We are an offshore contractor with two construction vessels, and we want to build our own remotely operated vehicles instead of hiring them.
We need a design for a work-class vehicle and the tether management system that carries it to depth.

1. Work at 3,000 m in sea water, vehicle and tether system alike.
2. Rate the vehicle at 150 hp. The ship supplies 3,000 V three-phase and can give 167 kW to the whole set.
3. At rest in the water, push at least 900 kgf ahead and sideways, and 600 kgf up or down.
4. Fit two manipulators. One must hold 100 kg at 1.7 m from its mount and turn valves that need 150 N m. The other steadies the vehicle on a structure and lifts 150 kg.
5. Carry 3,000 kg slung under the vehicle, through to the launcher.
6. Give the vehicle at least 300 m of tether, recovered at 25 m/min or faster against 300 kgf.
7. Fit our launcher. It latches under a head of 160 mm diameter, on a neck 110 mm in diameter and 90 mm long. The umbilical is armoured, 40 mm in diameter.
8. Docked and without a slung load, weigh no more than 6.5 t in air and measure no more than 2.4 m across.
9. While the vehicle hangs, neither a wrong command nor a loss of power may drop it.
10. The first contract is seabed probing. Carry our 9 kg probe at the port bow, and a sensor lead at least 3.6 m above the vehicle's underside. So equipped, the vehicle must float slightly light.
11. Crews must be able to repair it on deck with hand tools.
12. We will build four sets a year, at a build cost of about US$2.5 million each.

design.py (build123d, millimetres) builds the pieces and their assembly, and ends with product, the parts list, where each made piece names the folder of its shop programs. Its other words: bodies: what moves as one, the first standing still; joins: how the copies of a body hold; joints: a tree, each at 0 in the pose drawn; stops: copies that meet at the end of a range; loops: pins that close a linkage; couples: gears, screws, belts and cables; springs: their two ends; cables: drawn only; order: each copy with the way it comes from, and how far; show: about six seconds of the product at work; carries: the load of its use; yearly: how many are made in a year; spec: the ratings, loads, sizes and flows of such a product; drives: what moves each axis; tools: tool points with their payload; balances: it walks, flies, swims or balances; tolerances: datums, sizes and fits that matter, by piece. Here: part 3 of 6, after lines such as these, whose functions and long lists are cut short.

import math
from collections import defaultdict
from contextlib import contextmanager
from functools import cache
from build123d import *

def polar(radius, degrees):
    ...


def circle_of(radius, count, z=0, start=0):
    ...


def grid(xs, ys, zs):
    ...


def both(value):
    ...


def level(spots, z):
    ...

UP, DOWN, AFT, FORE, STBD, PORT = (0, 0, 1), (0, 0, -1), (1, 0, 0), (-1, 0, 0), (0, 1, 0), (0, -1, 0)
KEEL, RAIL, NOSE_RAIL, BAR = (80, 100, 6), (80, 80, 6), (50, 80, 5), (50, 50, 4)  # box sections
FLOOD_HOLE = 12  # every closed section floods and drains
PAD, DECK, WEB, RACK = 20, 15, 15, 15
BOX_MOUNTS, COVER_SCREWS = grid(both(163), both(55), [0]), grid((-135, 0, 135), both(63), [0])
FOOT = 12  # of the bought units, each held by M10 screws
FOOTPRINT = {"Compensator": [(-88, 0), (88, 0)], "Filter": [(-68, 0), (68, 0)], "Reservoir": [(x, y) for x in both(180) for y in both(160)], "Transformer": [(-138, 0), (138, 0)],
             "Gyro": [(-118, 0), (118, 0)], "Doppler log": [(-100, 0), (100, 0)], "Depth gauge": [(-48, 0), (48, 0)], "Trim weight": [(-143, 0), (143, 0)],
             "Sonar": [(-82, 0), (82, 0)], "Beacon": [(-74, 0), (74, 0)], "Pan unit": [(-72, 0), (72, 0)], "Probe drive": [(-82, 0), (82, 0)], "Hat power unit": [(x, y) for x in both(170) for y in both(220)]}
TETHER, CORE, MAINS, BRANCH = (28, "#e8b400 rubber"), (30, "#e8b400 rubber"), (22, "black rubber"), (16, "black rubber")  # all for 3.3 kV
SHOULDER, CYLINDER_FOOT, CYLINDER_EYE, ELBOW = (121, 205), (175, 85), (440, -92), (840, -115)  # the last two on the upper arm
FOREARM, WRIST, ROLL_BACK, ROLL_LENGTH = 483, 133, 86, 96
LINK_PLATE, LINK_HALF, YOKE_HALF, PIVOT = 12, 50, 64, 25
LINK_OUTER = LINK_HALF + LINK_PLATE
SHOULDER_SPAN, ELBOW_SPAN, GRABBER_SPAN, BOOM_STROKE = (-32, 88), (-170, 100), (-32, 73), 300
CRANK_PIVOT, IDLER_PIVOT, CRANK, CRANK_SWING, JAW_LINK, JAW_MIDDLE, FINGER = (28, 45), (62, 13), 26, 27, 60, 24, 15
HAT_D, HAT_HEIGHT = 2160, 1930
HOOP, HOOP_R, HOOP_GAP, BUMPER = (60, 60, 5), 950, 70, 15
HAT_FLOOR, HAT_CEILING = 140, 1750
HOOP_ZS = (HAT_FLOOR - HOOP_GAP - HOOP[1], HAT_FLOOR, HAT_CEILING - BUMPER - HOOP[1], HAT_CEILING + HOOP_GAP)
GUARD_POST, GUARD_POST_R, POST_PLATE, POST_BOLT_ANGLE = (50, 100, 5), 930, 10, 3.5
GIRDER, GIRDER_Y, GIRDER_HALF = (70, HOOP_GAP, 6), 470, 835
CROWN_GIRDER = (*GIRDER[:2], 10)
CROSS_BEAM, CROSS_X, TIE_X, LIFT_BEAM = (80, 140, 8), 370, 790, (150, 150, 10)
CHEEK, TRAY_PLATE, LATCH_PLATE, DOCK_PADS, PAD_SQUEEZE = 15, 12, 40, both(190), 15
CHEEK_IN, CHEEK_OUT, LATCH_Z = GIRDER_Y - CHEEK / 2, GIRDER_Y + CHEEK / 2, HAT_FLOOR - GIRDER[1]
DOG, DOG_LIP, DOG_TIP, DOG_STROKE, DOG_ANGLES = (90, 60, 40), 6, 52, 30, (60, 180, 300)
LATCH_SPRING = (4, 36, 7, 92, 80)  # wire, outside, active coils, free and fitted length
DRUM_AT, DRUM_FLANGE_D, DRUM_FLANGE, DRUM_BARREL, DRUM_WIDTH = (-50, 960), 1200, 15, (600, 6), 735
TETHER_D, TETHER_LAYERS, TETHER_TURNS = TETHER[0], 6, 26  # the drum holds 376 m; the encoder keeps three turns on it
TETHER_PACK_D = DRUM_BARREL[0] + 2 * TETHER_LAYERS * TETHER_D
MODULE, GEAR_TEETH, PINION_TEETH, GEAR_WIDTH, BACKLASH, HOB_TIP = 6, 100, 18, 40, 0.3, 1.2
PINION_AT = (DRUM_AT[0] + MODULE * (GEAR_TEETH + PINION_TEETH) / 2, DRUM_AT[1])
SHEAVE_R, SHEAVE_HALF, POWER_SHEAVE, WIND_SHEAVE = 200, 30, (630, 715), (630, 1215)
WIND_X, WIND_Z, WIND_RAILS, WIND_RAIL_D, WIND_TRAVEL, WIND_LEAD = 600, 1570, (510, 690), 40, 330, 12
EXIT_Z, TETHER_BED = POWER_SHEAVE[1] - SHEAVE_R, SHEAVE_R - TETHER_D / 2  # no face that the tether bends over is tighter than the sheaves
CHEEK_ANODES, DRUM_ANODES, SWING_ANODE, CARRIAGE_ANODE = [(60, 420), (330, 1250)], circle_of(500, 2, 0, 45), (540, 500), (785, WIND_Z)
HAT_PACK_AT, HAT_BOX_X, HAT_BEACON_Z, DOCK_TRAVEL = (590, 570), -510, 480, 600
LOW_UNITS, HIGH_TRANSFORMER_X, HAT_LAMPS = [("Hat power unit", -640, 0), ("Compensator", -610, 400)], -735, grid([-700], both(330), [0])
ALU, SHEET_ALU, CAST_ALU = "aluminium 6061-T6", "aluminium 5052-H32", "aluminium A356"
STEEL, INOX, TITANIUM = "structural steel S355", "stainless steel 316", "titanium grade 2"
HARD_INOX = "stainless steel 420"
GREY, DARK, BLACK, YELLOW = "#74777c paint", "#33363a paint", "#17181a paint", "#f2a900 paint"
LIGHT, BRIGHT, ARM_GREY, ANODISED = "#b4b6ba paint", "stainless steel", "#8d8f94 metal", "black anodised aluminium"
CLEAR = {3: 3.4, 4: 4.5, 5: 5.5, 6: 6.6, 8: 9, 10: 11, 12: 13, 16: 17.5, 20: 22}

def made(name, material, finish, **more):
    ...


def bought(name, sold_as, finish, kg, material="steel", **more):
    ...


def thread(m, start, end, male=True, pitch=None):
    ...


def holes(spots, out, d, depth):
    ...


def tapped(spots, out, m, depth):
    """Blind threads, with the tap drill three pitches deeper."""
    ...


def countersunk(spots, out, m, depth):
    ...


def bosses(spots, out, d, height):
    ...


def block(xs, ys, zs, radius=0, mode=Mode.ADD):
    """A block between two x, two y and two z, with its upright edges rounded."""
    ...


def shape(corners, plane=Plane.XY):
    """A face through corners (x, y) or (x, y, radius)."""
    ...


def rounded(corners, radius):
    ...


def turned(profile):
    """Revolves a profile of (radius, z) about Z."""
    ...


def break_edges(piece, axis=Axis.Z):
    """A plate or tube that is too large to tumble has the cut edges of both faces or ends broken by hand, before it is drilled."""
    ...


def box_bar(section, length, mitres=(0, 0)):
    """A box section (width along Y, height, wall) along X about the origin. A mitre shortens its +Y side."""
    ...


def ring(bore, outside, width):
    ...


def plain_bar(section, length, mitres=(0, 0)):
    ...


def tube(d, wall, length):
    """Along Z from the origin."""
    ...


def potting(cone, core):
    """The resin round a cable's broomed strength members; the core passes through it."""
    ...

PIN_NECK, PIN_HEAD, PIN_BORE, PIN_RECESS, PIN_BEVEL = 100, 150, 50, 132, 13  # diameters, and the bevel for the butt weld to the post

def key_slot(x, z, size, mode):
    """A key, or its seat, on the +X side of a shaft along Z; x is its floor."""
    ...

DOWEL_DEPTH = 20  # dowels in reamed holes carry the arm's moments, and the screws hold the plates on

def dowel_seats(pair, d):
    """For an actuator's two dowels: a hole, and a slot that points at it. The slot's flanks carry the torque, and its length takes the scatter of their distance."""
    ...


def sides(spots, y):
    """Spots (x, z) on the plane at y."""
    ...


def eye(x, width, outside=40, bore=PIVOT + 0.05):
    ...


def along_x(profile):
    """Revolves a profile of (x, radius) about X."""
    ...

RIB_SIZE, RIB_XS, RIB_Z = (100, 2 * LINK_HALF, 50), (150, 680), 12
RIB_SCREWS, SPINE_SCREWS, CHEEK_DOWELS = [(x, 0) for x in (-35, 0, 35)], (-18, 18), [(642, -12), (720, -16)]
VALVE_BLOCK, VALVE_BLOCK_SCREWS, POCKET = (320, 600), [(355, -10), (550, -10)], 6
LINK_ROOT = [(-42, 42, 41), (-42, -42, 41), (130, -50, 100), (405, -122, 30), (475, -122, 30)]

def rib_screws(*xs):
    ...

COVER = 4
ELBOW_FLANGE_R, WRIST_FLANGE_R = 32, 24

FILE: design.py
ELBOW_FLANGE, WRIST_FLANGE = ([spot[:2] for spot in circle_of(radius, 4, 0, 45)] for radius in (ELBOW_FLANGE_R, WRIST_FLANGE_R))
ELBOW_DOWELS, WRIST_FLANGE_DOWELS = ([(x, 0) for x in both(radius)] for radius in (ELBOW_FLANGE_R, WRIST_FLANGE_R))
ELBOW_CHEEK_SCREWS, ELBOW_CHEEK_DOWELS = ([(ELBOW[0] + x, ELBOW[1] + z) for x, z in spots] for spots in (ELBOW_FLANGE, ELBOW_DOWELS))


@made("Elbow cheek", TITANIUM, ARM_GREY)
def make_elbow_cheek():
    x, z = ELBOW
    with BuildPart() as part:
        extrude(shape([(622, 36, 15), (622, -20, 15), (x - 40, z - 48), (x + 48, z + 40), (770, 36, 40)]), LINK_PLATE)
        bosses([(x, z, 0)], UP, 126, LINK_PLATE)
        holes(level(rib_screws(RIB_XS[1]) + ELBOW_CHEEK_SCREWS, LINK_PLATE), UP, CLEAR[10], LINK_PLATE)
        holes(level(CHEEK_DOWELS, LINK_PLATE), UP, 12, LINK_PLATE)
        dowel_seats(ELBOW_CHEEK_DOWELS, 12)
    return part.part


ELBOW_COVER = 10


@made("Elbow cover", ALU, "grey anodised aluminium")
def make_elbow_cover():
    with BuildPart() as part:
        turned([(0, 0), (55, 0), (55, 5), (48, ELBOW_COVER), (0, ELBOW_COVER)])
        holes(level(ELBOW_FLANGE, ELBOW_COVER), UP, CLEAR[10], ELBOW_COVER)
    return part.part


CASE_HALF, TONGUE_HALF, TONGUE_TOP = LINK_OUTER - 2, LINK_OUTER - 2 - LINK_PLATE, 46
ELBOW_TONGUE, PITCH_TONGUE = [(92, -28), (92, 28), (124, 0)], [(-78, -28), (-78, 28), (-108, 0)]
LID_SCREWS = (110, FOREARM - 93)
WRIST_SCREWS, WRIST_DOWELS, WRIST_WINDOW_X = [(98, -25), (98, 25), (120, 0)], [(120, -24), (120, 24)], 72
ELBOW_ACTUATOR = "hydraulic vane actuator 1400 N m at 207 bar, 270 deg, with bearings, seals and RS-485 resolver"
PITCH_ACTUATOR, YAW_ACTUATOR = (f"hydraulic vane actuator 650 N m at 207 bar, 180 deg, {form} mount, with bearings, seals, port block and RS-485 resolver" for form in ("tongue", "side"))


def vane_case(d, shaft, tongue, screws, lid_screw):
    """The barrel lies along Y; the link's plates and lids screw to its tongue."""
    with BuildPart() as part:
        eye(0, 2 * CASE_HALF, d, 1)
        block(tongue, both(TONGUE_HALF), both(TONGUE_TOP))
        holes([(0, CASE_HALF, 0)], STBD, shaft + 0.1, 2 * CASE_HALF)
        for side in (-1, 1):
            holes(sides(screws, side * TONGUE_HALF), (0, side, 0), 10, 22)
            holes([(lid_screw, 0, side * TONGUE_TOP)], (0, 0, side), 6, 16)
    return part.part


def vane_shaft(d, screws, m, dowels):
    with BuildPart() as part:
        bosses([(0, -LINK_OUTER, 0)], STBD, d, 2 * LINK_OUTER)
        for side in (-1, 1):
            holes(sides(screws, side * LINK_OUTER), (0, side, 0), m, 22)
            holes(sides(dowels, side * LINK_OUTER), (0, side, 0), m + 2, DOWEL_DEPTH + 2)
    return part.part


@bought("Elbow case", ELBOW_ACTUATOR, ARM_GREY, 9, "titanium")
def make_elbow_case():
    return vane_case(140, 90, (0, 140), ELBOW_TONGUE, LID_SCREWS[0])


@bought("Elbow shaft", ELBOW_ACTUATOR, ARM_GREY, 3.5, "titanium")
def make_elbow_shaft():
    return vane_shaft(90, ELBOW_FLANGE, 10, ELBOW_DOWELS)


@bought("Pitch case", PITCH_ACTUATOR, ARM_GREY, 5, "titanium")
def make_pitch_case():
    return vane_case(104, 70, (-125, 0), PITCH_TONGUE, LID_SCREWS[1] - FOREARM)


@bought("Pitch shaft", PITCH_ACTUATOR, ARM_GREY, 2, "titanium")
def make_pitch_shaft():
    return vane_shaft(70, WRIST_FLANGE, 8, WRIST_FLANGE_DOWELS)


@bought("Yaw case", YAW_ACTUATOR, ARM_GREY, 4.5, "titanium")
def make_yaw_case():
    with BuildPart() as part:
        bosses([(0, 0, -CASE_HALF)], UP, 104, 2 * CASE_HALF)
        block((-75, 0), both(LINK_OUTER), both(50), 4)
        holes([(0, 0, CASE_HALF)], UP, 70.1, 2 * CASE_HALF)
        for side in (-1, 1):
            holes([(x - WRIST, side * LINK_OUTER, z) for x, z in WRIST_SCREWS], (0, side, 0), 8, 18)
            holes([(x - WRIST, side * LINK_OUTER, z) for x, z in WRIST_DOWELS], (0, side, 0), 10, DOWEL_DEPTH + 2)
    return part.part


@bought("Yaw shaft", YAW_ACTUATOR, ARM_GREY, 2, "titanium")
def make_yaw_shaft():
    return vane_shaft(70, WRIST_FLANGE, 8, WRIST_FLANGE_DOWELS)


FOREARM_SCREWS = ELBOW_TONGUE + [(FOREARM + x, z) for x, z in PITCH_TONGUE]
FOREARM_ENDS, LID_WINDOWS = (74, FOREARM - 56), ((150, 245), (290, 356))
ARM_UNIT_X, ARM_UNIT, ARM_UNIT_SCREWS = 250, (170, 80, 30), grid(both(70), both(28), [0])


@bought("Arm controller", "subsea servo controller 24 V 45 W, oil-filled, 3500 m: 8 servo valve outputs, 6 position inputs, RS-485", ANODISED, 0.8, "aluminium")
def make_arm_controller():
    with BuildPart() as part:
        block(both(ARM_UNIT[0] / 2), both(ARM_UNIT[1] / 2), (0, ARM_UNIT[2]), 6)
        holes(ARM_UNIT_SCREWS, DOWN, 5, 11)
    return part.part


@made("Forearm side", TITANIUM, ARM_GREY)
def make_forearm_side():
    with BuildPart() as part:
        block(FOREARM_ENDS, both(52), (0, LINK_PLATE), 4)
        for ys in ((-42, -6), (6, 42)):
            block((148, 350), ys, (LINK_PLATE - POCKET, LINK_PLATE), 8, Mode.SUBTRACT)
        break_edges(part)
        countersunk(level(FOREARM_SCREWS, LINK_PLATE), UP, 10, LINK_PLATE)
    return part.part


def forearm_cover(part, windows=()):
    block(FOREARM_ENDS, both(TONGUE_HALF - 0.5), (0, COVER), 4)
    for xs in windows:
        block(xs, both(38), (0, COVER), 6, Mode.SUBTRACT)
    break_edges(part)
    holes(grid(LID_SCREWS, [0], [COVER]), UP, CLEAR[6], COVER)


@made("Forearm floor", TITANIUM, ARM_GREY)
def make_forearm_floor():
    with BuildPart() as part:
        forearm_cover(part)
        holes([(ARM_UNIT_X + x, y, COVER) for x, y, _ in ARM_UNIT_SCREWS], UP, CLEAR[5], COVER)
    return part.part


@made("Forearm lid", TITANIUM, ARM_GREY)
def make_forearm_lid():
    with BuildPart() as part:
        forearm_cover(part, LID_WINDOWS)  # the hoses pass through; the forearm floods
    return part.part


@made("Wrist cheek", TITANIUM, ARM_GREY)
def make_wrist_cheek():
    with BuildPart() as part:
        extrude(shape([(-50, -50, 49), (30, -50, 60), (133, -38, 10), (133, 38, 10), (30, 50, 60), (-50, 50, 49)]), LINK_PLATE)
        holes(level(WRIST_FLANGE + WRIST_SCREWS, LINK_PLATE), UP, CLEAR[8], LINK_PLATE)
        for pair in (WRIST_FLANGE_DOWELS, WRIST_DOWELS):
            dowel_seats(pair, 10)
        block((WRIST_WINDOW_X - 13, WRIST_WINDOW_X + 13), both(18), (0, LINK_PLATE), 8, Mode.SUBTRACT)  # hoses and lead
    return part.part


# ---------------------------------------------------------------- wrist and hand, on both arms
WRIST_UNIT = "hydraulic wrist: gerotor motor 170 N m, 35 rpm, with bearings, rotary union, RS-485 resolver and jaw cylinder 40 x 24"
JAW_STROKE = CRANK * math.sin(math.radians(CRANK_SWING))
FINGER_PLAY = 0.8  # in palms and jaws: it takes links of stock plate at their thickest
PALM, PALM_GAP, PALM_STEP = 20, (FINGER + FINGER_PLAY) / 2, 42
PALM_SCREWS = grid([0], both(32), both(PALM_GAP + PALM / 2))
WRIST_REAR_SCREWS = grid([0], both(36), both(52))
TEE_HALF, TEE_SLOT, JAW_STUD = 14, 12.2, 20


@bought("Wrist case", WRIST_UNIT, ARM_GREY, 5, "titanium")
def make_wrist_case():
    with BuildPart() as part:
        block((0, 49), both(46), both(LINK_OUTER))
        along_x([(14, 0), (14, 56), (60, 56), (60, 54), (64, 54), (64, 56), (86, 56), (86, 0)])
        holes([(86, 0, 0)], AFT, 60.1, 70)
        for side in (-1, 1):
            holes([(x - ROLL_BACK, y, side * LINK_OUTER) for x, y in WRIST_SCREWS], (0, 0, side), 8, 18)
            holes([(x - ROLL_BACK, y, side * LINK_OUTER) for x, y in WRIST_DOWELS], (0, 0, side), 10, DOWEL_DEPTH + 2)
        holes(WRIST_REAR_SCREWS, FORE, 8, 18)
    return part.part


@bought("Wrist spindle", WRIST_UNIT, BRIGHT, 1.6, "titanium")
def make_wrist_spindle():
    """From the flange's face."""
    low, high = -50.1 - JAW_STROKE, -37.9 + JAW_STROKE
    with BuildPart() as part:
        along_x([(-79.9, 0), (-79.9, 30), (-9.9, 30), (-9.9, 52), (0, 52), (0, 7.05), (high, 7.05), (high, 20), (low, 20), (low, 0)])
        holes(PALM_SCREWS, AFT, 8, 9.9)
    return part.part


@bought("Jaw piston", WRIST_UNIT, "chrome", 0.19, threads=[thread(10, (CRANK_PIVOT[0] - TEE_HALF, 0, 0), (CRANK_PIVOT[0] - TEE_HALF + JAW_STUD, 0, 0))])
def make_jaw_piston():
    shoulder = CRANK_PIVOT[0] - TEE_HALF
    with BuildPart() as part:
        along_x([(-50, 0), (-50, 19.95), (-38, 19.95), (-38, 7), (shoulder, 7), (shoulder, 5), (shoulder + JAW_STUD, 5), (shoulder + JAW_STUD, 0)])
    return part.part


@made("Tee", HARD_INOX, BRIGHT)
def make_tee():
    with BuildPart() as part:
        block(both(TEE_HALF), both(24), both(FINGER / 2), 1)
        with BuildSketch(), Locations(grid([0], both(26), [0])):
            SlotOverall(28, TEE_SLOT, rotation=90)
        extrude(amount=FINGER, both=True, mode=Mode.SUBTRACT)
        holes([(TEE_HALF, 0, 0)], AFT, 10, 2 * TEE_HALF)
    return part.part


HAND_PINS = [(x, side * y) for x, y in (CRANK_PIVOT, IDLER_PIVOT) for side in (-1, 1)]


@made("Palm", TITANIUM, ARM_GREY)
def make_palm():
    half = [(0, 50, 3), (14, 58, 8), (PALM_STEP, 58, 12), (PALM_STEP, 24, 1), (74, 24, 10)]
    with BuildPart() as part:
        extrude(shape(half + [(x, -y, radius) for x, y, radius in half[::-1]]), PALM / 2, both=True)
        holes(level(HAND_PINS, PALM / 2), UP, 10, PALM)
        holes([(PALM_STEP, y, 0) for y in both(PALM_SCREWS[-1][1])], AFT, CLEAR[8], PALM_STEP)
    return part.part


def crank(angle):
    """The lever that the tee works, with its round tip; angle from -Y."""
    turn = Plane.XY.rotated((0, 0, angle))
    extrude(shape([(-10, 0), (-3.4, 4 - CRANK), (3.4, 4 - CRANK), (10, 0)], turn), FINGER / 2, both=True)
    bosses([(*polar(CRANK, angle - 90), -FINGER / 2)], UP, 12, FINGER)
    bosses([(0, 0, -FINGER / 2)], UP, 24, FINGER)


def jaw_link(half, driven):
    with BuildPart() as part:
        block((-half, JAW_LINK + half), both(half), both(FINGER / 2), half - 0.1)
        if driven:
            crank(-JAW_MIDDLE)
        holes(grid((0, JAW_LINK), [0], [FINGER / 2]), UP, 10.1, FINGER)
    return part.part


@made("Crank link", HARD_INOX, BRIGHT)
def make_crank_link():
    return jaw_link(9.5, True)


@made("Idler link", HARD_INOX, BRIGHT)
def make_idler_link():
    return jaw_link(8, False)


JAW_PIN = (IDLER_PIVOT[0] - CRANK_PIVOT[0], IDLER_PIVOT[1] - CRANK_PIVOT[1])
JAW_WIDTH, JAW_SLOT = 40, 44.5


@made("Jaw", TITANIUM, ARM_GREY)
def make_jaw():
    grip = -41.8
    with BuildPart() as part:
        extrude(shape([(-11, 11, 10), (-11, -6, 10), (24, grip, 10), (88, grip), (88, -35, 3), (28, 11, 25)]), JAW_WIDTH / 2, both=True)
        holes([(64, grip - 3, JAW_WIDTH / 2)], UP, 16, JAW_WIDTH)
        block((-20, JAW_SLOT), both(50), both(PALM_GAP), mode=Mode.SUBTRACT)
        holes(level([(0, 0), JAW_PIN], JAW_WIDTH / 2), UP, 10, JAW_WIDTH)
    return part.part


@made("Claw", HARD_INOX, BRIGHT)
def make_claw():
    shut = 0.3 - CRANK_PIVOT[1]
    with BuildPart() as part:
        extrude(shape([(-3, 11), (90, 50, 110), (195, 28, 70), (234, shut, 2), (208, shut, 2), (175, 0, 50), (95, 15, 80), (3, -11)]), FINGER / 2, both=True)
        crank(-CRANK_SWING)
        holes([(0, 0, FINGER / 2)], UP, 10.1, FINGER)
    return part.part


# ---------------------------------------------------------------- grabber: five functions, port
OUTER_BOOM, INNER_BOOM, BOOM_AXIS = (2 * LINK_HALF, 2 * LINK_HALF, 6), (80, 80, 6), 20
OUTER_ENDS, INNER_ENDS, BOOM_PINS, BOOM_PIN, BUSH_LENGTH = (50, 555), (120, 580), (75, 530), 16, 50
MOUTH_X, TAIL_X, BUSH_SCREWS, TAIL_SCREW_SINK = OUTER_ENDS[1] - BUSH_LENGTH / 2, INNER_ENDS[0] + BUSH_LENGTH / 2, both(20), 1  # four screws with thread lock keep each bush
MOUTH_BUSH, TAIL_BUSH = (OUTER_BOOM[0] - 2 * OUTER_BOOM[2] + 0.08, INNER_BOOM[0] + 0.3), (OUTER_BOOM[0] - 2 * OUTER_BOOM[2] - 0.3, INNER_BOOM[0] - 0.08)  # outside and inside
BOOM_CYLINDER = "hydraulic cylinder 35 x 20 x 300, 207 bar"


@made("Grabber side", ALU, "#9fa1a6 anodised aluminium")
def make_grabber_side():
    with BuildPart() as part:
        extrude(shape([*LINK_ROOT, (545, -60, 20), (545, 60, 10), (60, 60, 30)]), LINK_PLATE)
        for x in range(125, 500, 80):
            block((x, x + 64), (-18, 46), (0, LINK_PLATE), 10, Mode.SUBTRACT)
        break_edges(part)
        holes([(0, 0, LINK_PLATE)], UP, 30, LINK_PLATE)
        holes(level([CYLINDER_EYE], LINK_PLATE), UP, PIVOT, LINK_PLATE)
        holes([(BOOM_PINS[0], BOOM_AXIS, LINK_PLATE)], UP, BOOM_PIN, LINK_PLATE)
    return part.part


def boom_tube(section, ends, pin_x, d):
    box_bar(section, ends[1] - ends[0])
    holes([(pin_x - sum(ends) / 2, section[0] / 2, 0)], STBD, d, section[0])


@made("Outer boom", ALU, "#9fa1a6 anodised aluminium")
def make_outer_boom():
    with BuildPart() as part:
        boom_tube(OUTER_BOOM, OUTER_ENDS, BOOM_PINS[0], BOOM_PIN + 0.5)
        for side in (-1, 1):
            holes(grid([MOUTH_X - sum(OUTER_ENDS) / 2], BUSH_SCREWS, [side * OUTER_BOOM[1] / 2]), (0, 0, side), 8, OUTER_BOOM[2])
    return part.part


@made("Inner boom", INOX, BRIGHT)
def make_inner_boom():
    with BuildPart() as part:
        boom_tube(INNER_BOOM, INNER_ENDS, BOOM_PINS[1], BOOM_PIN)
        for side in (-1, 1):
            holes(grid([TAIL_X - sum(INNER_ENDS) / 2], [side * INNER_BOOM[0] / 2], BUSH_SCREWS), (0, side, 0), 4, INNER_BOOM[2])
    return part.part


@made("Wrist plate", INOX, BRIGHT)
def make_wrist_plate():
    with BuildPart() as part:
        block(both(48), both(64), (0, LINK_PLATE), 8)
        holes([(y, z, LINK_PLATE) for _, y, z in WRIST_REAR_SCREWS], UP, CLEAR[8], LINK_PLATE)
    return part.part


def square_bush(outside, inside):
    box_bar((outside, outside, (outside - inside) / 2), BUSH_LENGTH)


@bought("Mouth bush", "square plain bearing 80 x 88 x 50, housing fit, with four locating holes", "black plastic", 0.1, "acetal")
def make_mouth_bush():
    """The tips of the screws in the outer boom stand in its holes."""
    with BuildPart() as part:
        square_bush(*MOUTH_BUSH)
        holes(grid([0], BUSH_SCREWS, [MOUTH_BUSH[0] / 2]), UP, 8.2, MOUTH_BUSH[0])
    return part.part


@bought("Tail bush", "square plain bearing 80 x 88 x 50, tube fit, with four countersunk holes", "black plastic", 0.1, "acetal")
def make_tail_bush():
    """The screws' heads lie below its sliding faces."""
    with BuildPart() as part:
        square_bush(*TAIL_BUSH)
        for side in (-1, 1):
            holes(grid([0], [side * TAIL_BUSH[0] / 2], BUSH_SCREWS), (0, side, 0), 9, TAIL_SCREW_SINK)
            countersunk(grid([0], [side * (TAIL_BUSH[0] / 2 - TAIL_SCREW_SINK)], BUSH_SCREWS), (0, side, 0), 4, INNER_BOOM[2])
    return part.part


@bought("Boom barrel", BOOM_CYLINDER, BRIGHT, 3, INOX)
def make_boom_barrel():
    with BuildPart() as part:
        along_x([(4, 0), (4, 12), (20, 12), (24, 24), (385, 24), (385, 10.05), (55.1 + BOOM_STROKE, 10.05), (55.1 + BOOM_STROKE, 17.5), (34.9, 17.5), (34.9, 0)])
        eye(0, INNER_BOOM[0] - 2, 30, BOOM_PIN + 0.05)
    return part.part


@bought("Boom rod", BOOM_CYLINDER, "chrome", 1.3)
def make_boom_rod():
    far = BOOM_PINS[1] - BOOM_PINS[0]
    with BuildPart() as part:
        along_x([(35, 0), (35, 17.45), (55, 17.45), (55, 10), (far - 4, 10), (far - 4, 0)])
        eye(far, INNER_BOOM[0] - 2 * INNER_BOOM[2] - 1, 30, BOOM_PIN + 0.05)
    return part.part

# ---------------------------------------------------------------- top hat: frame of painted steel, MAG welded
POST_BOLT_SPOTS = [(*polar(HOOP_R, angle), 0) for angle in both(POST_BOLT_ANGLE)]
GUARD_POST_FOOT = HOOP_ZS[1] + HOOP[1] + POST_PLATE
GUARD_POST_LENGTH = HOOP_ZS[2] - POST_PLATE - GUARD_POST_FOOT
BEACON_SCREWS = both(235)


@made("Hoop", STEEL, BLACK)
def make_hoop():
    with BuildPart() as part:
        with BuildSketch(Plane.XZ), Locations((HOOP_R, HOOP[1] / 2)):
            Rectangle(*HOOP[:2])
            Rectangle(HOOP[0] - 2 * HOOP[2], HOOP[1] - 2 * HOOP[2], mode=Mode.SUBTRACT)
        revolve(axis=Axis.Z)
        for angle in both(POST_BOLT_ANGLE):
            holes(circle_of(HOOP_R, 4, HOOP[1], angle), UP, CLEAR[10], HOOP[1])
        holes(circle_of(HOOP_R, 4, HOOP[1], 45), UP, FLOOD_HOLE, HOOP[1])
    return part.part


@made("Hoop spacer", STEEL, YELLOW)
def make_hoop_spacer():
    with BuildPart() as part:
        box_bar(BAR, HOOP_GAP)
        holes(grid(both(HOOP_GAP / 2 - 15), [BAR[0] / 2], [0]), STBD, FLOOD_HOLE, BAR[0])
    return part.part


@made("Bumper", STEEL, "#2a2224 paint")
def make_bumper():
    with BuildPart() as part:
        with BuildSketch(Plane.XZ.rotated((0, 0, -45))):
            Polygon((HOOP_R - 25, 0), (HAT_D / 2, 0), (HAT_D / 2, BUMPER), (HOOP_R - 25, BUMPER), align=None)
        revolve(axis=Axis.Z, revolution_arc=90)
        break_edges(part)
        holes(level(POST_BOLT_SPOTS, BUMPER), UP, CLEAR[10], BUMPER)
    return part.part


@made("Guard post", STEEL, BLACK)
def make_guard_post():
    with BuildPart() as part:
        box_bar(GUARD_POST, GUARD_POST_LENGTH)
        holes([(HAT_BEACON_Z + z - GUARD_POST_FOOT - GUARD_POST_LENGTH / 2, 0, -GUARD_POST[1] / 2) for z in BEACON_SCREWS], DOWN, 10, GUARD_POST[2])
        holes(grid(both(GUARD_POST_LENGTH / 2 - 20), [0], [GUARD_POST[1] / 2]), UP, FLOOD_HOLE, GUARD_POST[2])
    return part.part


@made("Post plate", STEEL, BLACK)
def make_post_plate():
    with BuildPart() as part:
        block([GUARD_POST_R + x for x in both(GUARD_POST[1] / 2 + 4)], both(78), (0, POST_PLATE), 12)
        holes(level(POST_BOLT_SPOTS, POST_PLATE), UP, CLEAR[10], POST_PLATE)
    return part.part


GRATING, GRATING_SCREWS = 6, (200, 600)


@made("Floor girder", STEEL, YELLOW)
def make_floor_girder():
    with BuildPart() as part:
        box_bar(GIRDER, 2 * GIRDER_HALF)
        holes(grid(DOCK_PADS, [0], [-GIRDER[1] / 2]), DOWN, 16, GIRDER[2])
    return part.part


@made("Crown girder", STEEL, YELLOW)
def make_crown_girder():
    """Its walls pass the whole lift from the lift beam to the cheek."""
    with BuildPart() as part:
        box_bar(CROWN_GIRDER, 2 * GIRDER_HALF)
        holes([(end * x, 0, CROWN_GIRDER[1] / 2) for x in GRATING_SCREWS for end in (-1, 1)], UP, 10, CROWN_GIRDER[2])
    return part.part


BETWEEN_GIRDERS = 2 * GIRDER_Y - GIRDER[0]
BULLET_SCREWS, BULLET_BORE = grid(both(42), both(58), [0]), 44
CRUSH_SLEEVE, SLEEVE_PROUD = (40, 8), 15


@made("Cross beam", STEEL, YELLOW)
def make_cross_beam():
    return plain_bar(CROSS_BEAM, BETWEEN_GIRDERS)


@made("Aft tie", STEEL, YELLOW)
def make_aft_tie():
    return plain_bar(GIRDER, BETWEEN_GIRDERS)


@made("Lift beam", STEEL, YELLOW)
def make_lift_beam():
    screws = [(y, x) for x, y, _ in BULLET_SCREWS]
    with BuildPart() as part:
        box_bar(LIFT_BEAM, BETWEEN_GIRDERS)
        holes([(0, 0, LIFT_BEAM[1] / 2)], UP, BULLET_BORE, LIFT_BEAM[1])
        holes(level(screws, LIFT_BEAM[1] / 2), UP, CLEAR[20], LIFT_BEAM[2])
        holes(level(screws, -LIFT_BEAM[1] / 2), DOWN, CRUSH_SLEEVE[0] + 0.5, LIFT_BEAM[2])
    return part.part


@made("Crush sleeve", STEEL, YELLOW)
def make_crush_sleeve():
    """It takes a lifting screw's 100 kN of preload to the beam's top wall, at 124 MPa"""
    with BuildPart() as part:
        tube(*CRUSH_SLEEVE, LIFT_BEAM[1] - LIFT_BEAM[2] + SLEEVE_PROUD)
    return part.part


CROWN_TOP, BULLET_NECK, BULLET_HEAD, BULLET_LENGTH = HOOP_ZS[3] + HOOP[1], 110, 140, 240
ARMOUR_CONE = (96, BULLET_BORE, 120)  # wide and narrow diameter, length


@made("Umbilical socket", INOX, "#3c4046 paint")
def make_umbilical_socket():
    """The armour wires are broomed out and potted in its cone, which the load wedges tight; the launcher's latch takes it under the head."""
    flange, bore, (wide, _, length) = HAT_HEIGHT - CROWN_TOP, BULLET_BORE / 2, ARMOUR_CONE
    with BuildPart() as part:
        turned([(wide / 2, 0), (95, 0, 0.5), (95, flange, 0.5), (BULLET_NECK / 2, flange), (BULLET_NECK / 2, BULLET_HEAD), (80, BULLET_HEAD), (80, BULLET_HEAD + 25), (35, BULLET_LENGTH), (bore, BULLET_LENGTH), (bore, length)])
        tapped(BULLET_SCREWS, DOWN, 20, 36)
    return part.part


@bought("Armour potting", "wire rope socketing resin, 0.4 L", "#8a7f6a plastic", 0.7, "epoxy resin")
def make_armour_potting():
    return potting(ARMOUR_CONE, CORE[0])


@made("Grating", SHEET_ALU, YELLOW)
def make_grating():
    radius, edge, cell = HOOP_R - HOOP[0] / 2 - 5, 100, 120
    with BuildPart() as part:
        with BuildSketch():
            Circle(radius)
            split(bisect_by=Plane.YZ.offset(edge))
            with Locations(*[(x, side * y) for x in range(185, HOOP_R, 145) for y in (75, 220, 365, 575, 720) for side in (-1, 1) if math.hypot(x + cell / 2, y + cell / 2) < radius - 15]):
                Rectangle(cell, cell, mode=Mode.SUBTRACT)
        extrude(amount=GRATING)
        break_edges(part)
        holes(grid(GRATING_SCREWS, both(GIRDER_Y), [GRATING]), UP, CLEAR[10], GRATING)
    return part.part


ORBIT_SCREWS, ORBIT_PILOT, ORBIT_FLANGE = grid(both(45), both(45), [0]), 80, 18
CHEEK_SCREWS = [(x, z) for x in (60, 210) for z in (780, 1400)]
CHEEK_WINDOWS = [[(120, 720), (420, 720), (420, 560)], [(120, 640), (390, 500), (120, 370)], [(420, 430), (420, 200), (170, 200), (170, 300)], [(130, 1500), (380, 1500), (380, 1550), (130, 1550)]]


@made("Cheek", STEEL, YELLOW)
def make_cheek():
    outline = [(-410, HAT_FLOOR), (490, HAT_FLOOR), (490, 1420, 60), (740, 1490, 40), (740, HAT_CEILING), (0, HAT_CEILING), (0, 1390, 20), (170, 1270, 40), (170, 820, 30), (0, 820, 15), (0, 300, 80), (-410, 190, 15)]
    with BuildPart() as part:
        extrude(shape(outline), CHEEK)
        for corners in CHEEK_WINDOWS:
            extrude(shape(rounded(corners, 18)), CHEEK, mode=Mode.SUBTRACT)
        break_edges(part)
        for x, z in (PINION_AT, (WIND_X, WIND_Z)):
            holes([(x, z, CHEEK)], UP, ORBIT_PILOT + 0.4, CHEEK)
            holes([(x + dx, z + dz, CHEEK) for dx, dz, _ in ORBIT_SCREWS], UP, 10, CHEEK)
        holes(grid(WIND_RAILS, [WIND_Z], [CHEEK]), UP, CLEAR[12], CHEEK)
        holes(level(CHEEK_SCREWS, CHEEK), UP, CLEAR[16], CHEEK)
        holes(level(CHEEK_ANODES, CHEEK), UP, 12, CHEEK)
    return part.part


def hat_tray(screws):
    with BuildPart() as part:
        extrude(shape(rounded([(-835, -300), (-760, -495), (-435, -495), (-435, 495), (-760, 495), (-835, 300)], 15)), TRAY_PLATE)
        break_edges(part)
        holes(level(screws, TRAY_PLATE), UP, 10, TRAY_PLATE)
    return part.part


@made("Low tray", STEEL, BLACK)
def make_low_tray():
    return hat_tray([(x + dx, y + dy) for name, x, y in LOW_UNITS for dx, dy in FOOTPRINT[name]])


@made("High tray", STEEL, BLACK)
def make_high_tray():
    return hat_tray([(HAT_BOX_X + y, x) for x, y, _ in BOX_MOUNTS] + [(HIGH_TRANSFORMER_X, x) for x, _ in FOOTPRINT["Transformer"]] + HAT_LAMPS)


@made("Valve stand", STEEL, GREY)
def make_valve_stand():
    x, z = HAT_PACK_AT
    with BuildPart() as part:
        extrude(shape([(x - 85, HAT_FLOOR), (x + 130, HAT_FLOOR), (x + 85, z - 200, 100), (x + 85, z + 190, 15), (x - 85, z + 190, 15)]), TRAY_PLATE)
        break_edges(part)
        holes([(x + across, z + along, TRAY_PLATE) for along, across, _ in BOX_MOUNTS], UP, 10, TRAY_PLATE)
    return part.part


@bought("Hat power unit", "hydraulic power unit 15 kW: oil-filled motor 3000 V 3.8 A, pump 40 L/min at 200 bar, filter and compensated tank", "#1d2a2c paint", 170, "aluminium")
def make_hat_power_unit():
    with BuildPart() as part:
        revolve(shape([(-300, 160), (-300, 270), (-270, 300), (120, 300), (120, 250), (280, 250), (300, 230), (300, 160)], Plane.YZ), Axis((0, 0, 160), STBD))
        for y in both(220):
            block(both(185), (y - 22, y + 22), (0, FOOT), 10)
            block(both(70), (y - 12, y + 12), (0, 120))
        block(both(55), (-200, -60), (280, 345), 10)
        holes(level(FOOTPRINT["Hat power unit"], FOOT), UP, CLEAR[10], FOOT)
    return part.part


@bought("Hat beacon", "acoustic transponder with own battery, 3500 m", "#dc6a5c plastic", 3.5, "aluminium")
def make_hat_beacon():
    with BuildPart() as part:
        block(both(250), both(25), (0, 10), 10)
        revolve(shape([(-210, 42), (-210, 77), (170, 77), (180, 66), (200, 66), (210, 56), (210, 42)], Plane.XZ), Axis((0, 0, 42), AFT))
        holes(grid(BEACON_SCREWS, [0], [10]), UP, CLEAR[10], 10)
    return part.part


# ---------------------------------------------------------------- soft dock and latches
DOCK_BORE, LATCH_BACK, LATCH_HEIGHT = PIN_HEAD + 1, DOG_TIP + DOG[0] + LATCH_SPRING[4], 60
LATCH_END = LATCH_BACK + 23
LATCH_SCREWS, LATCH_CYLINDER_SCREWS = grid((110, 215), both(45), [0]), grid([LATCH_END], both(29), [DOG[2] / 2])
BELL_ANGLES, BELL_CUP, BELL_HOLE, BELL_WALL, BELL_CORNER = (15, 88), 250, 170, 4, 12  # the flare's slope from the axis, at the throat and at the rim; the spun cup
BELL_SCREWS = circle_of(100, 3, 0, -12) + circle_of(100, 3, 0, 12)
LATCH_CYLINDER = "double-acting stainless hydraulic cylinder 32 x 16 x 30, 200 bar, with end switches"


@made("Latch plate", STEEL, YELLOW)
def make_latch_plate():
    """It stays elastic under three times the latches' load."""
    with BuildPart() as part:
        block(both(CROSS_X + CROSS_BEAM[0] / 2), both(400), (0, LATCH_PLATE), 20)
        break_edges(part)
        holes([(0, 0, LATCH_PLATE)], UP, DOCK_BORE, LATCH_PLATE)
        holes([tuple((Rot(0, 0, angle) * Pos(x, y, LATCH_PLATE)).position) for angle in DOG_ANGLES for x, y, _ in LATCH_SCREWS], UP, 12, LATCH_PLATE)
        holes(level(BELL_SCREWS, LATCH_PLATE), UP, CLEAR[12], LATCH_PLATE)
    return part.part


def bell_point(slope):
    """(radius, z) on the bell mouth's flare, from the latch plate's underside."""
    (across, down), (throat, top) = polar(TETHER_BED, slope), polar(TETHER_BED, BELL_ANGLES[0])
    return DOCK_BORE / 2 + throat - across, top - down


def bell_slope(radius):
    return math.degrees(math.acos(math.cos(math.radians(BELL_ANGLES[0])) - (radius - DOCK_BORE / 2) / TETHER_BED))


def bell_inside():
    """The spun shell's inner face, from its centre hole to its rim."""
    cup, knee = BELL_CUP / 2, bell_slope(BELL_CUP / 2)
    with BuildLine() as line:
        Polyline((BELL_HOLE / 2, -BELL_WALL), (cup, -BELL_WALL), bell_point(knee))
        ThreePointArc(*[bell_point(slope) for slope in (knee, 70, BELL_ANGLES[1])])
        for corner, radius in (((cup, -BELL_WALL), BELL_CORNER), (bell_point(knee), BELL_CORNER + BELL_WALL)):
            fillet(line.vertices().sort_by_distance((*corner, 0))[0], radius)
    return line.wire()


@made("Bell mouth", INOX, BRIGHT)
def make_bell_mouth():
    """It carries on the docking cone's flare, so that the tether leaves to any side at the sheaves' radius."""
    inside, rim = bell_inside(), Vector(bell_point(BELL_ANGLES[1]))
    with BuildPart() as part:
        with BuildSketch(Plane.XZ):
            with BuildLine():
                add(inside)
                offset(amount=BELL_WALL, side=Side.LEFT if (inside @ 1 - rim).length < 1 else Side.RIGHT)
            make_face()
        revolve(axis=Axis.Z)
        holes(BELL_SCREWS, UP, CLEAR[12], BELL_WALL)
    return part.part


@made("Docking cone", "PA6", "#2a2c30 plastic")
def make_docking_cone():
    """The bell mouth's throat: it leads the pin in."""
    outside, spigot, bevel = BELL_CUP / 2 - 0.5, BELL_HOLE / 2 - 0.5, 0.8 * BELL_CORNER
    slopes = BELL_ANGLES[0], 30, bell_slope(outside - 4)
    with BuildPart() as part:
        with BuildSketch(Plane.XZ):
            with BuildLine():
                flare = ThreePointArc(*[bell_point(slope) for slope in slopes])
                Polyline(flare @ 1, (outside, (flare @ 1).Y), (outside, -BELL_WALL - bevel), (outside - bevel, -BELL_WALL), (spigot, -BELL_WALL), (spigot, 0), flare @ 0)
            make_face()
        revolve(axis=Axis.Z)
        tapped(level(BELL_SCREWS, -BELL_WALL), UP, 12, 29)
    return part.part


@bought("Dock pad", "hollow rubber spring 100 x 85, 150 N/mm, M16 stud", "black rubber", 0.7, "rubber", threads=[thread(16, (0, 0, 0), (0, 0, -14))])
def make_dock_pad():
    """Drawn at its free height, into the float. Thrust and tether squeeze the four with 9 kN to work the latches; with the vehicle hanging they keep 4.8 kN on it,
    whose friction stops it turning. On deck they give another 10 mm, and the lowest hoop sits on the float."""
    with BuildPart() as part:
        turned([(0, -14), (8, -14), (8, 0), (50, 0), (50, 6), (42, LATCH_Z + PAD_SQUEEZE, 8), (0, LATCH_Z + PAD_SQUEEZE)])
    return part.part


@made("Latch housing", INOX, BRIGHT)
def make_latch_housing():
    with BuildPart() as part:
        block((90, LATCH_END), both(60), (0, LATCH_HEIGHT), 4)
        block((70, LATCH_BACK), both(DOG[1] / 2 + 0.15), (0, DOG[2] + 0.2), 10, Mode.SUBTRACT)
        holes([(LATCH_END, 0, DOG[2] / 2)], AFT, 17, LATCH_END - LATCH_BACK)
        holes(level(LATCH_SCREWS, LATCH_HEIGHT), UP, CLEAR[12], LATCH_HEIGHT)
        tapped(LATCH_CYLINDER_SCREWS, AFT, 8, 16)
    return part.part


@made("Latch dog", INOX, BRIGHT)
def make_latch_dog():
    with BuildPart() as part:
        extrude(shape([(0, 12), (12, 0), (DOG[0], 0), (DOG[0], DOG[2]), (0, DOG[2])], Plane.XZ), DOG[1] / 2, both=True)
        block((0, DOG_LIP), both(DOG[1] / 2), (DOG[2], DOG[2] + DOG_LIP))  # hooks behind the pin head's skirt
        tapped([(DOG[0], 0, DOG[2] / 2)], AFT, 12, 22)
    return part.part


def coil_spring(sizes):
    wire, outside, _, _, fitted = sizes
    return ring(outside - 2 * wire, outside, fitted)


@made("Latch spring", "stainless steel 304", BRIGHT)
def make_latch_spring():
    return coil_spring(LATCH_SPRING)


@bought("Latch barrel", LATCH_CYLINDER, BRIGHT, 0.5, INOX)
def make_latch_barrel():
    with BuildPart() as part:
        along_x([(0, 8.05), (0, 19), (78, 19), (78, 0), (40.1 + DOG_STROKE, 0), (40.1 + DOG_STROKE, 16), (27.9, 16), (27.9, 8.05)])
        block((0, 12), both(38), both(19))
        holes([(0, 0, 0)], FORE, 16.1, 12)
        holes([(12, y, 0) for _, y, _ in LATCH_CYLINDER_SCREWS], AFT, CLEAR[8], 12)
    return part.part


DOG_TAIL = DOG_TIP + DOG[0] - LATCH_END


@bought("Latch rod", LATCH_CYLINDER, "chrome", 0.3, threads=[thread(12, (DOG_TAIL, 0, 0), (DOG_TAIL - 18, 0, 0))])
def make_latch_rod():
    with BuildPart() as part:
        along_x([(DOG_TAIL - 18, 0), (DOG_TAIL - 18, 6), (DOG_TAIL, 6), (DOG_TAIL, 8), (28, 8), (28, 15.95), (40, 15.95), (40, 0)])
    return part.part


# ---------------------------------------------------------------- drum and its drive
ORBIT_MOTOR = "orbital hydraulic motor 160 cm3/rev, 300 N m, with spring brake, absolute RS-485 encoder and keyed stainless shaft for sea water"
ORBIT_SHAFT, ORBIT_REACH, ORBIT_KEY, ORBIT_COLLAR = 32, 92, (10, 8, 40), 44
SLIDING_BORE = ORBIT_SHAFT + 0.06  # slides by hand onto the motor's k6 shaft
ORBIT_PORTS, RELIEF, RELIEF_SCREWS = (0, 60, -115), (60, 70, 32), grid(both(20), both(25), [0])  # the motor's port face, and the valve on it
DRUM_FACE = DRUM_WIDTH / 2 + DRUM_FLANGE
AXLE_D, AXLE_BORE, AXLE_PILOT, AXLE_FLANGE, AXLE_END = 70, 40, 90, 20, 170
GEAR_CIRCLE, GEAR_DOWEL = 265, 10
AXLE_SCREWS, GEAR_SCREWS, GEAR_DOWELS, DRUM_WINDOWS = circle_of(78, 6), circle_of(GEAR_CIRCLE, 6, 0, 30), circle_of(GEAR_CIRCLE, 2), circle_of(180, 4, 0, 45)
DRUM_BEARING, DRUM_BEARING_SCREWS, SLIP_RING_SCREWS = "stainless flange bearing unit UCF214", grid(both(76), both(76), [0]), grid([148], both(25), [0])
SLIP_RING = "oil-filled slip ring 3.3 kV 50 A, 8 ways, with fibre rotary joint"


@bought("Orbital motor", ORBIT_MOTOR, "#5b2f4e paint", 11, "cast iron")
def make_orbital_motor():
    with BuildPart() as part:
        block(both(56), both(56), (-ORBIT_FLANGE, 0), 10)
        turned([(0, -190), (36, -190), (46, -180), (46, -5), (ORBIT_PILOT / 2, -5), (ORBIT_PILOT / 2, 8), (0, 8)])
        block(both(RELIEF[0] / 2), (0, ORBIT_PORTS[1]), [ORBIT_PORTS[2] + z for z in both(RELIEF[1] / 2)], 5)
        holes([(x, ORBIT_PORTS[1], ORBIT_PORTS[2] + z) for x, z, _ in RELIEF_SCREWS], STBD, 8, 16)
        holes([(0, 0, 8)], UP, ORBIT_SHAFT + 0.1, 68.1)
        holes([(0, 0, -49.9)], UP, ORBIT_COLLAR + 0.1, 10.2)
        holes(ORBIT_SCREWS, UP, CLEAR[10], ORBIT_FLANGE)
    return part.part


def relief_valve():
    with BuildPart() as part:
        block(both(RELIEF[0] / 2), both(RELIEF[1] / 2), (0, RELIEF[2]), 3)
        bosses(grid(both(15), [0], [RELIEF[2]]), UP, 22, 8)  # G3/8
        for side in (-1, 1):
            bosses([(side * RELIEF[0] / 2, 0, RELIEF[2] / 2)], (side, 0, 0), 22, 24)
        holes(level(RELIEF_SCREWS, RELIEF[2]), UP, CLEAR[8], RELIEF[2])
    return part.part


@bought("Winch relief", "flange-mounted dual cross-port relief valve, 40 L/min, set to 175 bar", BRIGHT, 1.1, INOX)
def make_winch_relief():
    """It holds drum and power sheave to the motor's peak of 380 N m, and lets them pay out under overload."""
    return relief_valve()


@bought("Wind relief", "flange-mounted dual cross-port relief valve, 40 L/min, set to 55 bar", BRIGHT, 1.1, INOX)
def make_wind_relief():
    """It holds the level wind's motor to 120 N m, which is 14 kN at the carriage."""
    return relief_valve()


@bought("Orbital shaft", ORBIT_MOTOR, BRIGHT, 1, INOX)
def make_orbital_shaft():
    with BuildPart() as part:
        turned([(0, -60), (ORBIT_SHAFT / 2 + 0.01, -60), (ORBIT_SHAFT / 2 + 0.01, ORBIT_REACH - 1), (ORBIT_SHAFT / 2 - 1, ORBIT_REACH), (0, ORBIT_REACH)])
        bosses([(0, 0, -60)], UP, ORBIT_COLLAR, 10)
        key_slot(ORBIT_SHAFT / 2 - 5, ORBIT_REACH - 24, ORBIT_KEY, Mode.ADD)
    return part.part


def keyed_bore(zs, d=ORBIT_SHAFT):
    """For the motor's shaft and key, DIN 6885."""
    holes([(0, 0, zs[1])], UP, d, zs[1] - zs[0])
    block((0, ORBIT_SHAFT / 2 + 3.3), both(ORBIT_KEY[0] / 2), zs, mode=Mode.SUBTRACT)


def gear_face(teeth):
    """Involute teeth at 20 degrees, as a hob's rack leaves them; the first tooth is on +X."""
    pitch, slope, depth = MODULE * teeth / 2, math.tan(math.radians(20)), 1.25 * MODULE
    root, tip, gap = pitch - depth, pitch + MODULE, (math.pi * MODULE / 2 + BACKLASH) / 2
    corner = (gap - depth * slope - HOB_TIP * math.tan(math.radians(35)), depth - HOB_TIP)
    rack = [(corner[0] + across, corner[1] + down) for across, down in (polar(HOB_TIP, angle) for angle in range(20, 91, 2))]
    rack += [(gap - down * slope, down) for down in (corner[1] - 0.1 * k for k in range(20 * MODULE))]

    @cache
    def half_gap(radius):
        rolls = [(across, pitch - down, math.sqrt(max(0, radius ** 2 - (pitch - down) ** 2))) for across, down in rack if pitch - down < radius + 1e-6]
        return math.degrees(max(across / pitch + abs(math.atan(roll / height) - roll / pitch) for across, height, roll in rolls))

    radii = [math.hypot(root, math.sqrt(tip ** 2 - root ** 2) * k / 9) for k in range(10)]
    with BuildSketch() as face:
        with BuildLine():
            for middle in (360 * (k + 0.5) / teeth for k in range(teeth)):
                for side in (-1, 1):
                    Spline(*[polar(radius, middle + side * half_gap(radius)) for radius in radii])
                CenterArc((0, 0), root, middle - half_gap(root), 2 * half_gap(root))
                CenterArc((0, 0), tip, middle + half_gap(tip), 360 / teeth - 2 * half_gap(tip))
        make_face()
    return face.sketch


GEAR_BORE, GEAR_RING, PINION_HUB, PINION_HUB_D, PINION_SCREW = 480, 20, 25, 60, (8, 14)


# The wheel is two rings side by side, as the laser cuts no thicker
@made("Drum gear", INOX, BRIGHT)
def make_drum_gear():
    with BuildPart() as part:
        extrude(gear_face(GEAR_TEETH), GEAR_RING, dir=UP)
        holes([(0, 0, GEAR_RING)], UP, GEAR_BORE, GEAR_RING)
        holes(level(GEAR_SCREWS, GEAR_RING), UP, CLEAR[12], GEAR_RING)
        holes(level(GEAR_DOWELS, GEAR_RING), UP, GEAR_DOWEL, GEAR_RING)
    return part.part


@made("Pinion", "phosphor bronze", "bronze")
def make_pinion():
    """It slides on, so that no press loads the motor's bearings. The key drives it, and a set screw with thread lock keeps its place"""
    with BuildPart() as part:
        extrude(gear_face(PINION_TEETH), GEAR_WIDTH, dir=UP)
        bosses([(0, 0, 0)], DOWN, PINION_HUB_D, PINION_HUB)
        keyed_bore((-PINION_HUB, GEAR_WIDTH), SLIDING_BORE)
        holes([(0, PINION_HUB_D / 2, -PINION_HUB / 2)], STBD, PINION_SCREW[0], PINION_HUB_D / 2)
    return part.part


# The tether's inner end leaves the barrel through a slot at the port flange, over a ramp of the sheaves' radius, and three clamps hold it to that flange
RAMP_Y, RAMP_WIDTH, ENTRY_SLOT = DRUM_BARREL[0] / 2 - TETHER_BED, 30, (42, 32)  # the ramp's centre; the slot's degrees and width
CLAMP, CLAMP_SQUEEZE, CLAMP_YS, CLAMP_SCREWS = (70, 50, 40), 1.5, (80, 25, -30), grid(both(24), [0], [0])


@made("Drum flange", SHEET_ALU, "#7d7a78 paint")
def make_drum_flange():
    with BuildPart() as part:
        with BuildSketch():
            Circle(DRUM_FLANGE_D / 2)
            with PolarLocations(440, 4):
                SlotOverall(250, 18, mode=Mode.SUBTRACT)
            with Locations(DRUM_WINDOWS):
                Circle(45, mode=Mode.SUBTRACT)
        extrude(amount=DRUM_FLANGE)
        break_edges(part)
        holes([(0, 0, DRUM_FLANGE)], UP, AXLE_PILOT + 0.4, DRUM_FLANGE)
        holes(level(AXLE_SCREWS + GEAR_SCREWS + DRUM_ANODES, DRUM_FLANGE), UP, 12, DRUM_FLANGE)
        holes(level(GEAR_DOWELS, DRUM_FLANGE), UP, GEAR_DOWEL, DRUM_FLANGE)
        holes([(SHEAVE_R + x, -y, DRUM_FLANGE) for x, _, _ in CLAMP_SCREWS for y in CLAMP_YS], UP, CLEAR[10], DRUM_FLANGE)
    return part.part


@made("Drum barrel", SHEET_ALU, "#7d7a78 paint")
def make_drum_barrel():
    with BuildPart() as part:
        tube(*DRUM_BARREL, DRUM_WIDTH)
        extrude(shape([(0, 0), polar(DRUM_BARREL[0], 90 - ENTRY_SLOT[0]), (0, DRUM_BARREL[0])]), ENTRY_SLOT[1], mode=Mode.SUBTRACT)
    return part.part


@made("Drum ramp", SHEET_ALU, "#7d7a78 paint")
def make_drum_ramp():
    with BuildPart() as part:
        tube(2 * TETHER_BED, DRUM_BARREL[1], RAMP_WIDTH)
        block((0, TETHER_BED), (0, TETHER_BED), (0, RAMP_WIDTH), mode=Mode.INTERSECT)
    return part.part


@made("Tether clamp", ALU, ANODISED)
def make_tether_clamp():
    """Screwed down, it squeezes the jacket by a set amount; it goes in through a window of the flange."""
    (width, length, height), floor = CLAMP, TETHER_D - CLAMP_SQUEEZE
    with BuildPart() as part:
        half = [(TETHER_D / 2, floor, 10), (TETHER_D / 2, 0), (width / 2, 0), (width / 2, height, 3)]
        extrude(shape(half + [(-x, *rest) for x, *rest in half[::-1]], Plane.XZ), length / 2, both=True)
        tapped(CLAMP_SCREWS, DOWN, 10, 24)
    return part.part


@bought("Tether", "aramid tether cable 28 mm, 350 m, 3.3 kV 50 A with fibres, working load 20 kN, 0.7 kg/m", "#e8b400 rubber", 245, "rubber")
def make_tether():
    crest, pitch, bevel = TETHER_PACK_D / 2, DRUM_WIDTH / TETHER_TURNS, 8
    turns = [(radius, k * pitch + z) for k in range(TETHER_TURNS) for radius, z in ((crest - bevel, 0), (crest, bevel), (crest, pitch - bevel))]
    with BuildPart() as part:
        with BuildSketch(Plane.XZ):
            with BuildLine():
                Polyline(*turns, (crest - bevel, DRUM_WIDTH), (DRUM_BARREL[0] / 2, DRUM_WIDTH), (DRUM_BARREL[0] / 2, 0), close=True)
            make_face()
        revolve(axis=Axis.Z)
    return part.part


BEARING_SEAT = CHEEK_IN + 3 - DRUM_FACE


@made("Stub axle", INOX, BRIGHT)
def make_stub_axle():
    seat, socket, bore = AXLE_D / 2 + 0.01, AXLE_BORE / 2, AXLE_BORE / 2 - 2
    with BuildPart() as part:
        turned([(bore, -10), (AXLE_PILOT / 2 - 1, -10), (AXLE_PILOT / 2, -9), (AXLE_PILOT / 2, 0), (98, 0), (98, AXLE_FLANGE), (42, AXLE_FLANGE), (42, BEARING_SEAT), (seat, BEARING_SEAT),
                (seat, AXLE_END - 2), (seat - 1, AXLE_END), (socket + 0.5, AXLE_END), (socket, AXLE_END - 1), (socket, AXLE_END - 32), (bore, AXLE_END - 32)])
        holes(level(AXLE_SCREWS, AXLE_FLANGE), UP, CLEAR[12], AXLE_FLANGE)
    return part.part


@made("Bearing plate", STEEL, BLACK)
def make_bearing_plate():
    x, z = DRUM_AT
    with BuildPart() as part:
        extrude(shape([(x - 160, z - 150, 140), (20, 745, 40), (240, 745, 20), (240, 1435, 20), (20, 1435, 20), (0, 1250, 100), (x - 160, z + 170, 140)]), PAD)
        break_edges(part)
        holes([(x, z, PAD)], UP, 100, PAD)
        holes([(x + dx, z + dz, PAD) for dx, dz, _ in DRUM_BEARING_SCREWS] + level(CHEEK_SCREWS, PAD), UP, 16, PAD)
        holes([(x + dx, z + dz, PAD) for dx, dz, _ in SLIP_RING_SCREWS], UP, 10, PAD)
    return part.part


@bought("Drum bearing", DRUM_BEARING, "#24262a paint", 4.5, INOX)
def make_drum_bearing():
    with BuildPart() as part:
        block(both(96), both(96), (0, 22), 20)
        turned([(0, 0), (80, 0), (80, 42), (72, 50), (0, 50)])
        holes([(0, 0, 50)], UP, 90.1, 50)
        holes(level(DRUM_BEARING_SCREWS, 22), UP, 19, 22)
    return part.part


@bought("Drum bearing ring", DRUM_BEARING, BRIGHT, 1.4, INOX)
def make_drum_bearing_ring():
    return ring(AXLE_D, 90, 75)


SLIP_RING_Z = DRUM_FACE + AXLE_END - CHEEK_IN


@bought("Slip ring", SLIP_RING, BRIGHT, 14, INOX)
def make_slip_ring():
    """From the bearing plate's face; the leg takes its drag."""
    with BuildPart() as part:
        turned([(0, SLIP_RING_Z + 8), (70, SLIP_RING_Z + 8), (70, SLIP_RING_Z + 190), (60, SLIP_RING_Z + 200), (0, SLIP_RING_Z + 200)])
        extrude(shape([(60, SLIP_RING_Z + 20), (110, SLIP_RING_Z + 20), (110, 0), (165, 0), (165, FOOT), (125, FOOT), (125, SLIP_RING_Z + 35), (60, SLIP_RING_Z + 35)], Plane.XZ), 40, both=True)
        holes([(0, 0, SLIP_RING_Z + 8)], DOWN, 60.1, 142.1)
        holes(level(SLIP_RING_SCREWS, FOOT), UP, CLEAR[10], FOOT)
    return part.part


@bought("Slip ring rotor", SLIP_RING, BRIGHT, 3, INOX)
def make_slip_ring_rotor():
    with BuildPart() as part:
        turned([(0, SLIP_RING_Z - 30), (AXLE_BORE / 2 + 0.01, SLIP_RING_Z - 30), (AXLE_BORE / 2 + 0.01, SLIP_RING_Z), (30, SLIP_RING_Z), (30, SLIP_RING_Z + 150), (0, SLIP_RING_Z + 150)])
    return part.part


# ---------------------------------------------------------------- level wind, power sheave and exit tube
# Both sheaves lie in one frame, which the carriage swings about the line on which the tether leaves: the tether never leaves their plane.
SHEAVE_SCREWS, SHEAVE_BORE, HUB_FLANGE, HUB_RIM, SHEAVE_RING = circle_of(48, 4, 0, 45), 60, 15, 92, 6
DRIVE_PINS, DRIVE_PIN = circle_of(72, 4), (16, 70)  # they carry the power sheave's torque, 1.3 kN each at its peak
SHEAVE_RIM, GROOVE_R, GROOVE_FLANK = SHEAVE_R + 20, 10.5, 22.5  # the tether wedges in the vee, clear of its root
GROOVE_CENTRE = SHEAVE_R - (TETHER_D / 2 - GROOVE_R) / math.sin(math.radians(GROOVE_FLANK))
GROOVE_MOUTH = (SHEAVE_RIM - SHEAVE_R) * math.tan(math.radians(GROOVE_FLANK)) + TETHER_D / 2 / math.cos(math.radians(GROOVE_FLANK))
LEAD_SCREW = "stainless lead screw Tr 36 x 12, two starts, with bronze nut and machined ends"
NUT_SCREWS, SLEEVE_D = grid([0], both(36), [0]), 50


@made("Sheave half", "PA6", "#e9a21a plastic")
def make_sheave_half():
    with BuildPart() as part:
        with BuildSketch(Plane.XZ):
            with BuildLine():
                root = CenterArc((GROOVE_CENTRE, 0), GROOVE_R, 90 + GROOVE_FLANK, 90 - GROOVE_FLANK)
                Polyline(root @ 0, (SHEAVE_RIM, GROOVE_MOUTH), (SHEAVE_RIM, SHEAVE_HALF), (SHEAVE_BORE / 2, SHEAVE_HALF), (SHEAVE_BORE / 2, 0), root @ 1)
            make_face()
        revolve(axis=Axis.Z)
        holes(level(SHEAVE_SCREWS, SHEAVE_HALF), UP, CLEAR[8], SHEAVE_HALF)
        holes(level(DRIVE_PINS, SHEAVE_HALF), UP, DRIVE_PIN[0], SHEAVE_HALF)
    return part.part


@made("Sheave ring", INOX, BRIGHT)
def make_sheave_ring():  # spreads the screws' clamp over the nylon
    with BuildPart() as part:
        tube(2 * HUB_RIM, HUB_RIM - SHEAVE_BORE / 2, SHEAVE_RING)
        holes(level(SHEAVE_SCREWS, SHEAVE_RING), UP, CLEAR[8], SHEAVE_RING)
    return part.part


def sheave_hub(rim, ends):
    spigot, flange = SHEAVE_BORE / 2 - 0.05, -SHEAVE_HALF - HUB_FLANGE
    collars = [(20, SHEAVE_HALF), (20, ends), (0, ends), (0, -ends), (20, -ends), (20, flange)] if ends else [(0, SHEAVE_HALF), (0, flange)]
    turned([(rim, flange), (rim, -SHEAVE_HALF), (spigot, -SHEAVE_HALF), (spigot, SHEAVE_HALF - 1), (spigot - 1, SHEAVE_HALF), *collars])
    holes(level(SHEAVE_SCREWS, -SHEAVE_HALF), UP, 8, HUB_FLANGE)


@made("Drive hub", INOX, BRIGHT)
def make_drive_hub():
    with BuildPart() as part:
        sheave_hub(HUB_RIM, 0)
        holes(level(DRIVE_PINS, -SHEAVE_HALF), UP, DRIVE_PIN[0], HUB_FLANGE)
        keyed_bore((-SHEAVE_HALF - HUB_FLANGE, SHEAVE_HALF))
    return part.part


@made("Idler hub", "phosphor bronze", "bronze")
def make_idler_hub():
    with BuildPart() as part:
        sheave_hub(62, LINK_HALF - 0.2)
        holes([(0, 0, LINK_HALF)], UP, PIVOT, 2 * LINK_HALF)
    return part.part


CROSS_TOP = LATCH_Z + CROSS_BEAM[1]
STAND_FACES = (CROSS_X + CROSS_BEAM[0] / 2, TIE_X + GIRDER[0] / 2 + PAD)  # the outer faces of the two stands
STAND_HALF, STAND_HEAD, GUSSET_Y = 100, 60, 55  # half the width at the foot; above the swing axis
STAND_CLAMPS = grid([0], (-100, -250), [PAD])  # holes that hold the stand while its seat is bored
TRUNNION_D, TRUNNION_BORE, TRUNNION_HOLD, SWING_BLOCK, SWING_GAP, BUSH_D = 60, 40, 5, (90, 25), 3, 65
TRUNNION_LENGTH = PAD + SWING_GAP + SWING_BLOCK[1]
TRUNNION_FLANGE = 2  # the bushes leave 2 mm of end play between the welded stands, and the tether holds the frame to the front one
SWING_ENDS = (STAND_FACES[0] + PAD + SWING_GAP, STAND_FACES[1] - PAD - SWING_GAP)
SWING_PIN, SWING_PIN_Z, BRIDGE_BACK, BRIDGE_HEIGHT = (20, 50), 1385, 838, 60
SWING_ANGLE = math.degrees(math.asin(WIND_TRAVEL / (SWING_PIN_Z - EXIT_Z)))


@made("Sheave stand", STEEL, YELLOW)
def make_sheave_stand():
    """From the swing axis."""
    foot, shoulder = LATCH_Z - EXIT_Z, CROSS_TOP - EXIT_Z
    with BuildPart() as part:
        extrude(shape([(-STAND_HALF, foot), (STAND_HALF, foot), (STAND_HALF, shoulder, 100), (68, STAND_HEAD, 15), (-68, STAND_HEAD, 15), (-STAND_HALF, shoulder, 100)]), PAD)
        break_edges(part)
        holes([(0, 0, PAD)], UP, TRUNNION_D, PAD)
        holes([(0, STAND_HEAD, PAD / 2)], STBD, 8, STAND_HEAD)
        holes(STAND_CLAMPS, UP, CLEAR[10], PAD)
    return part.part
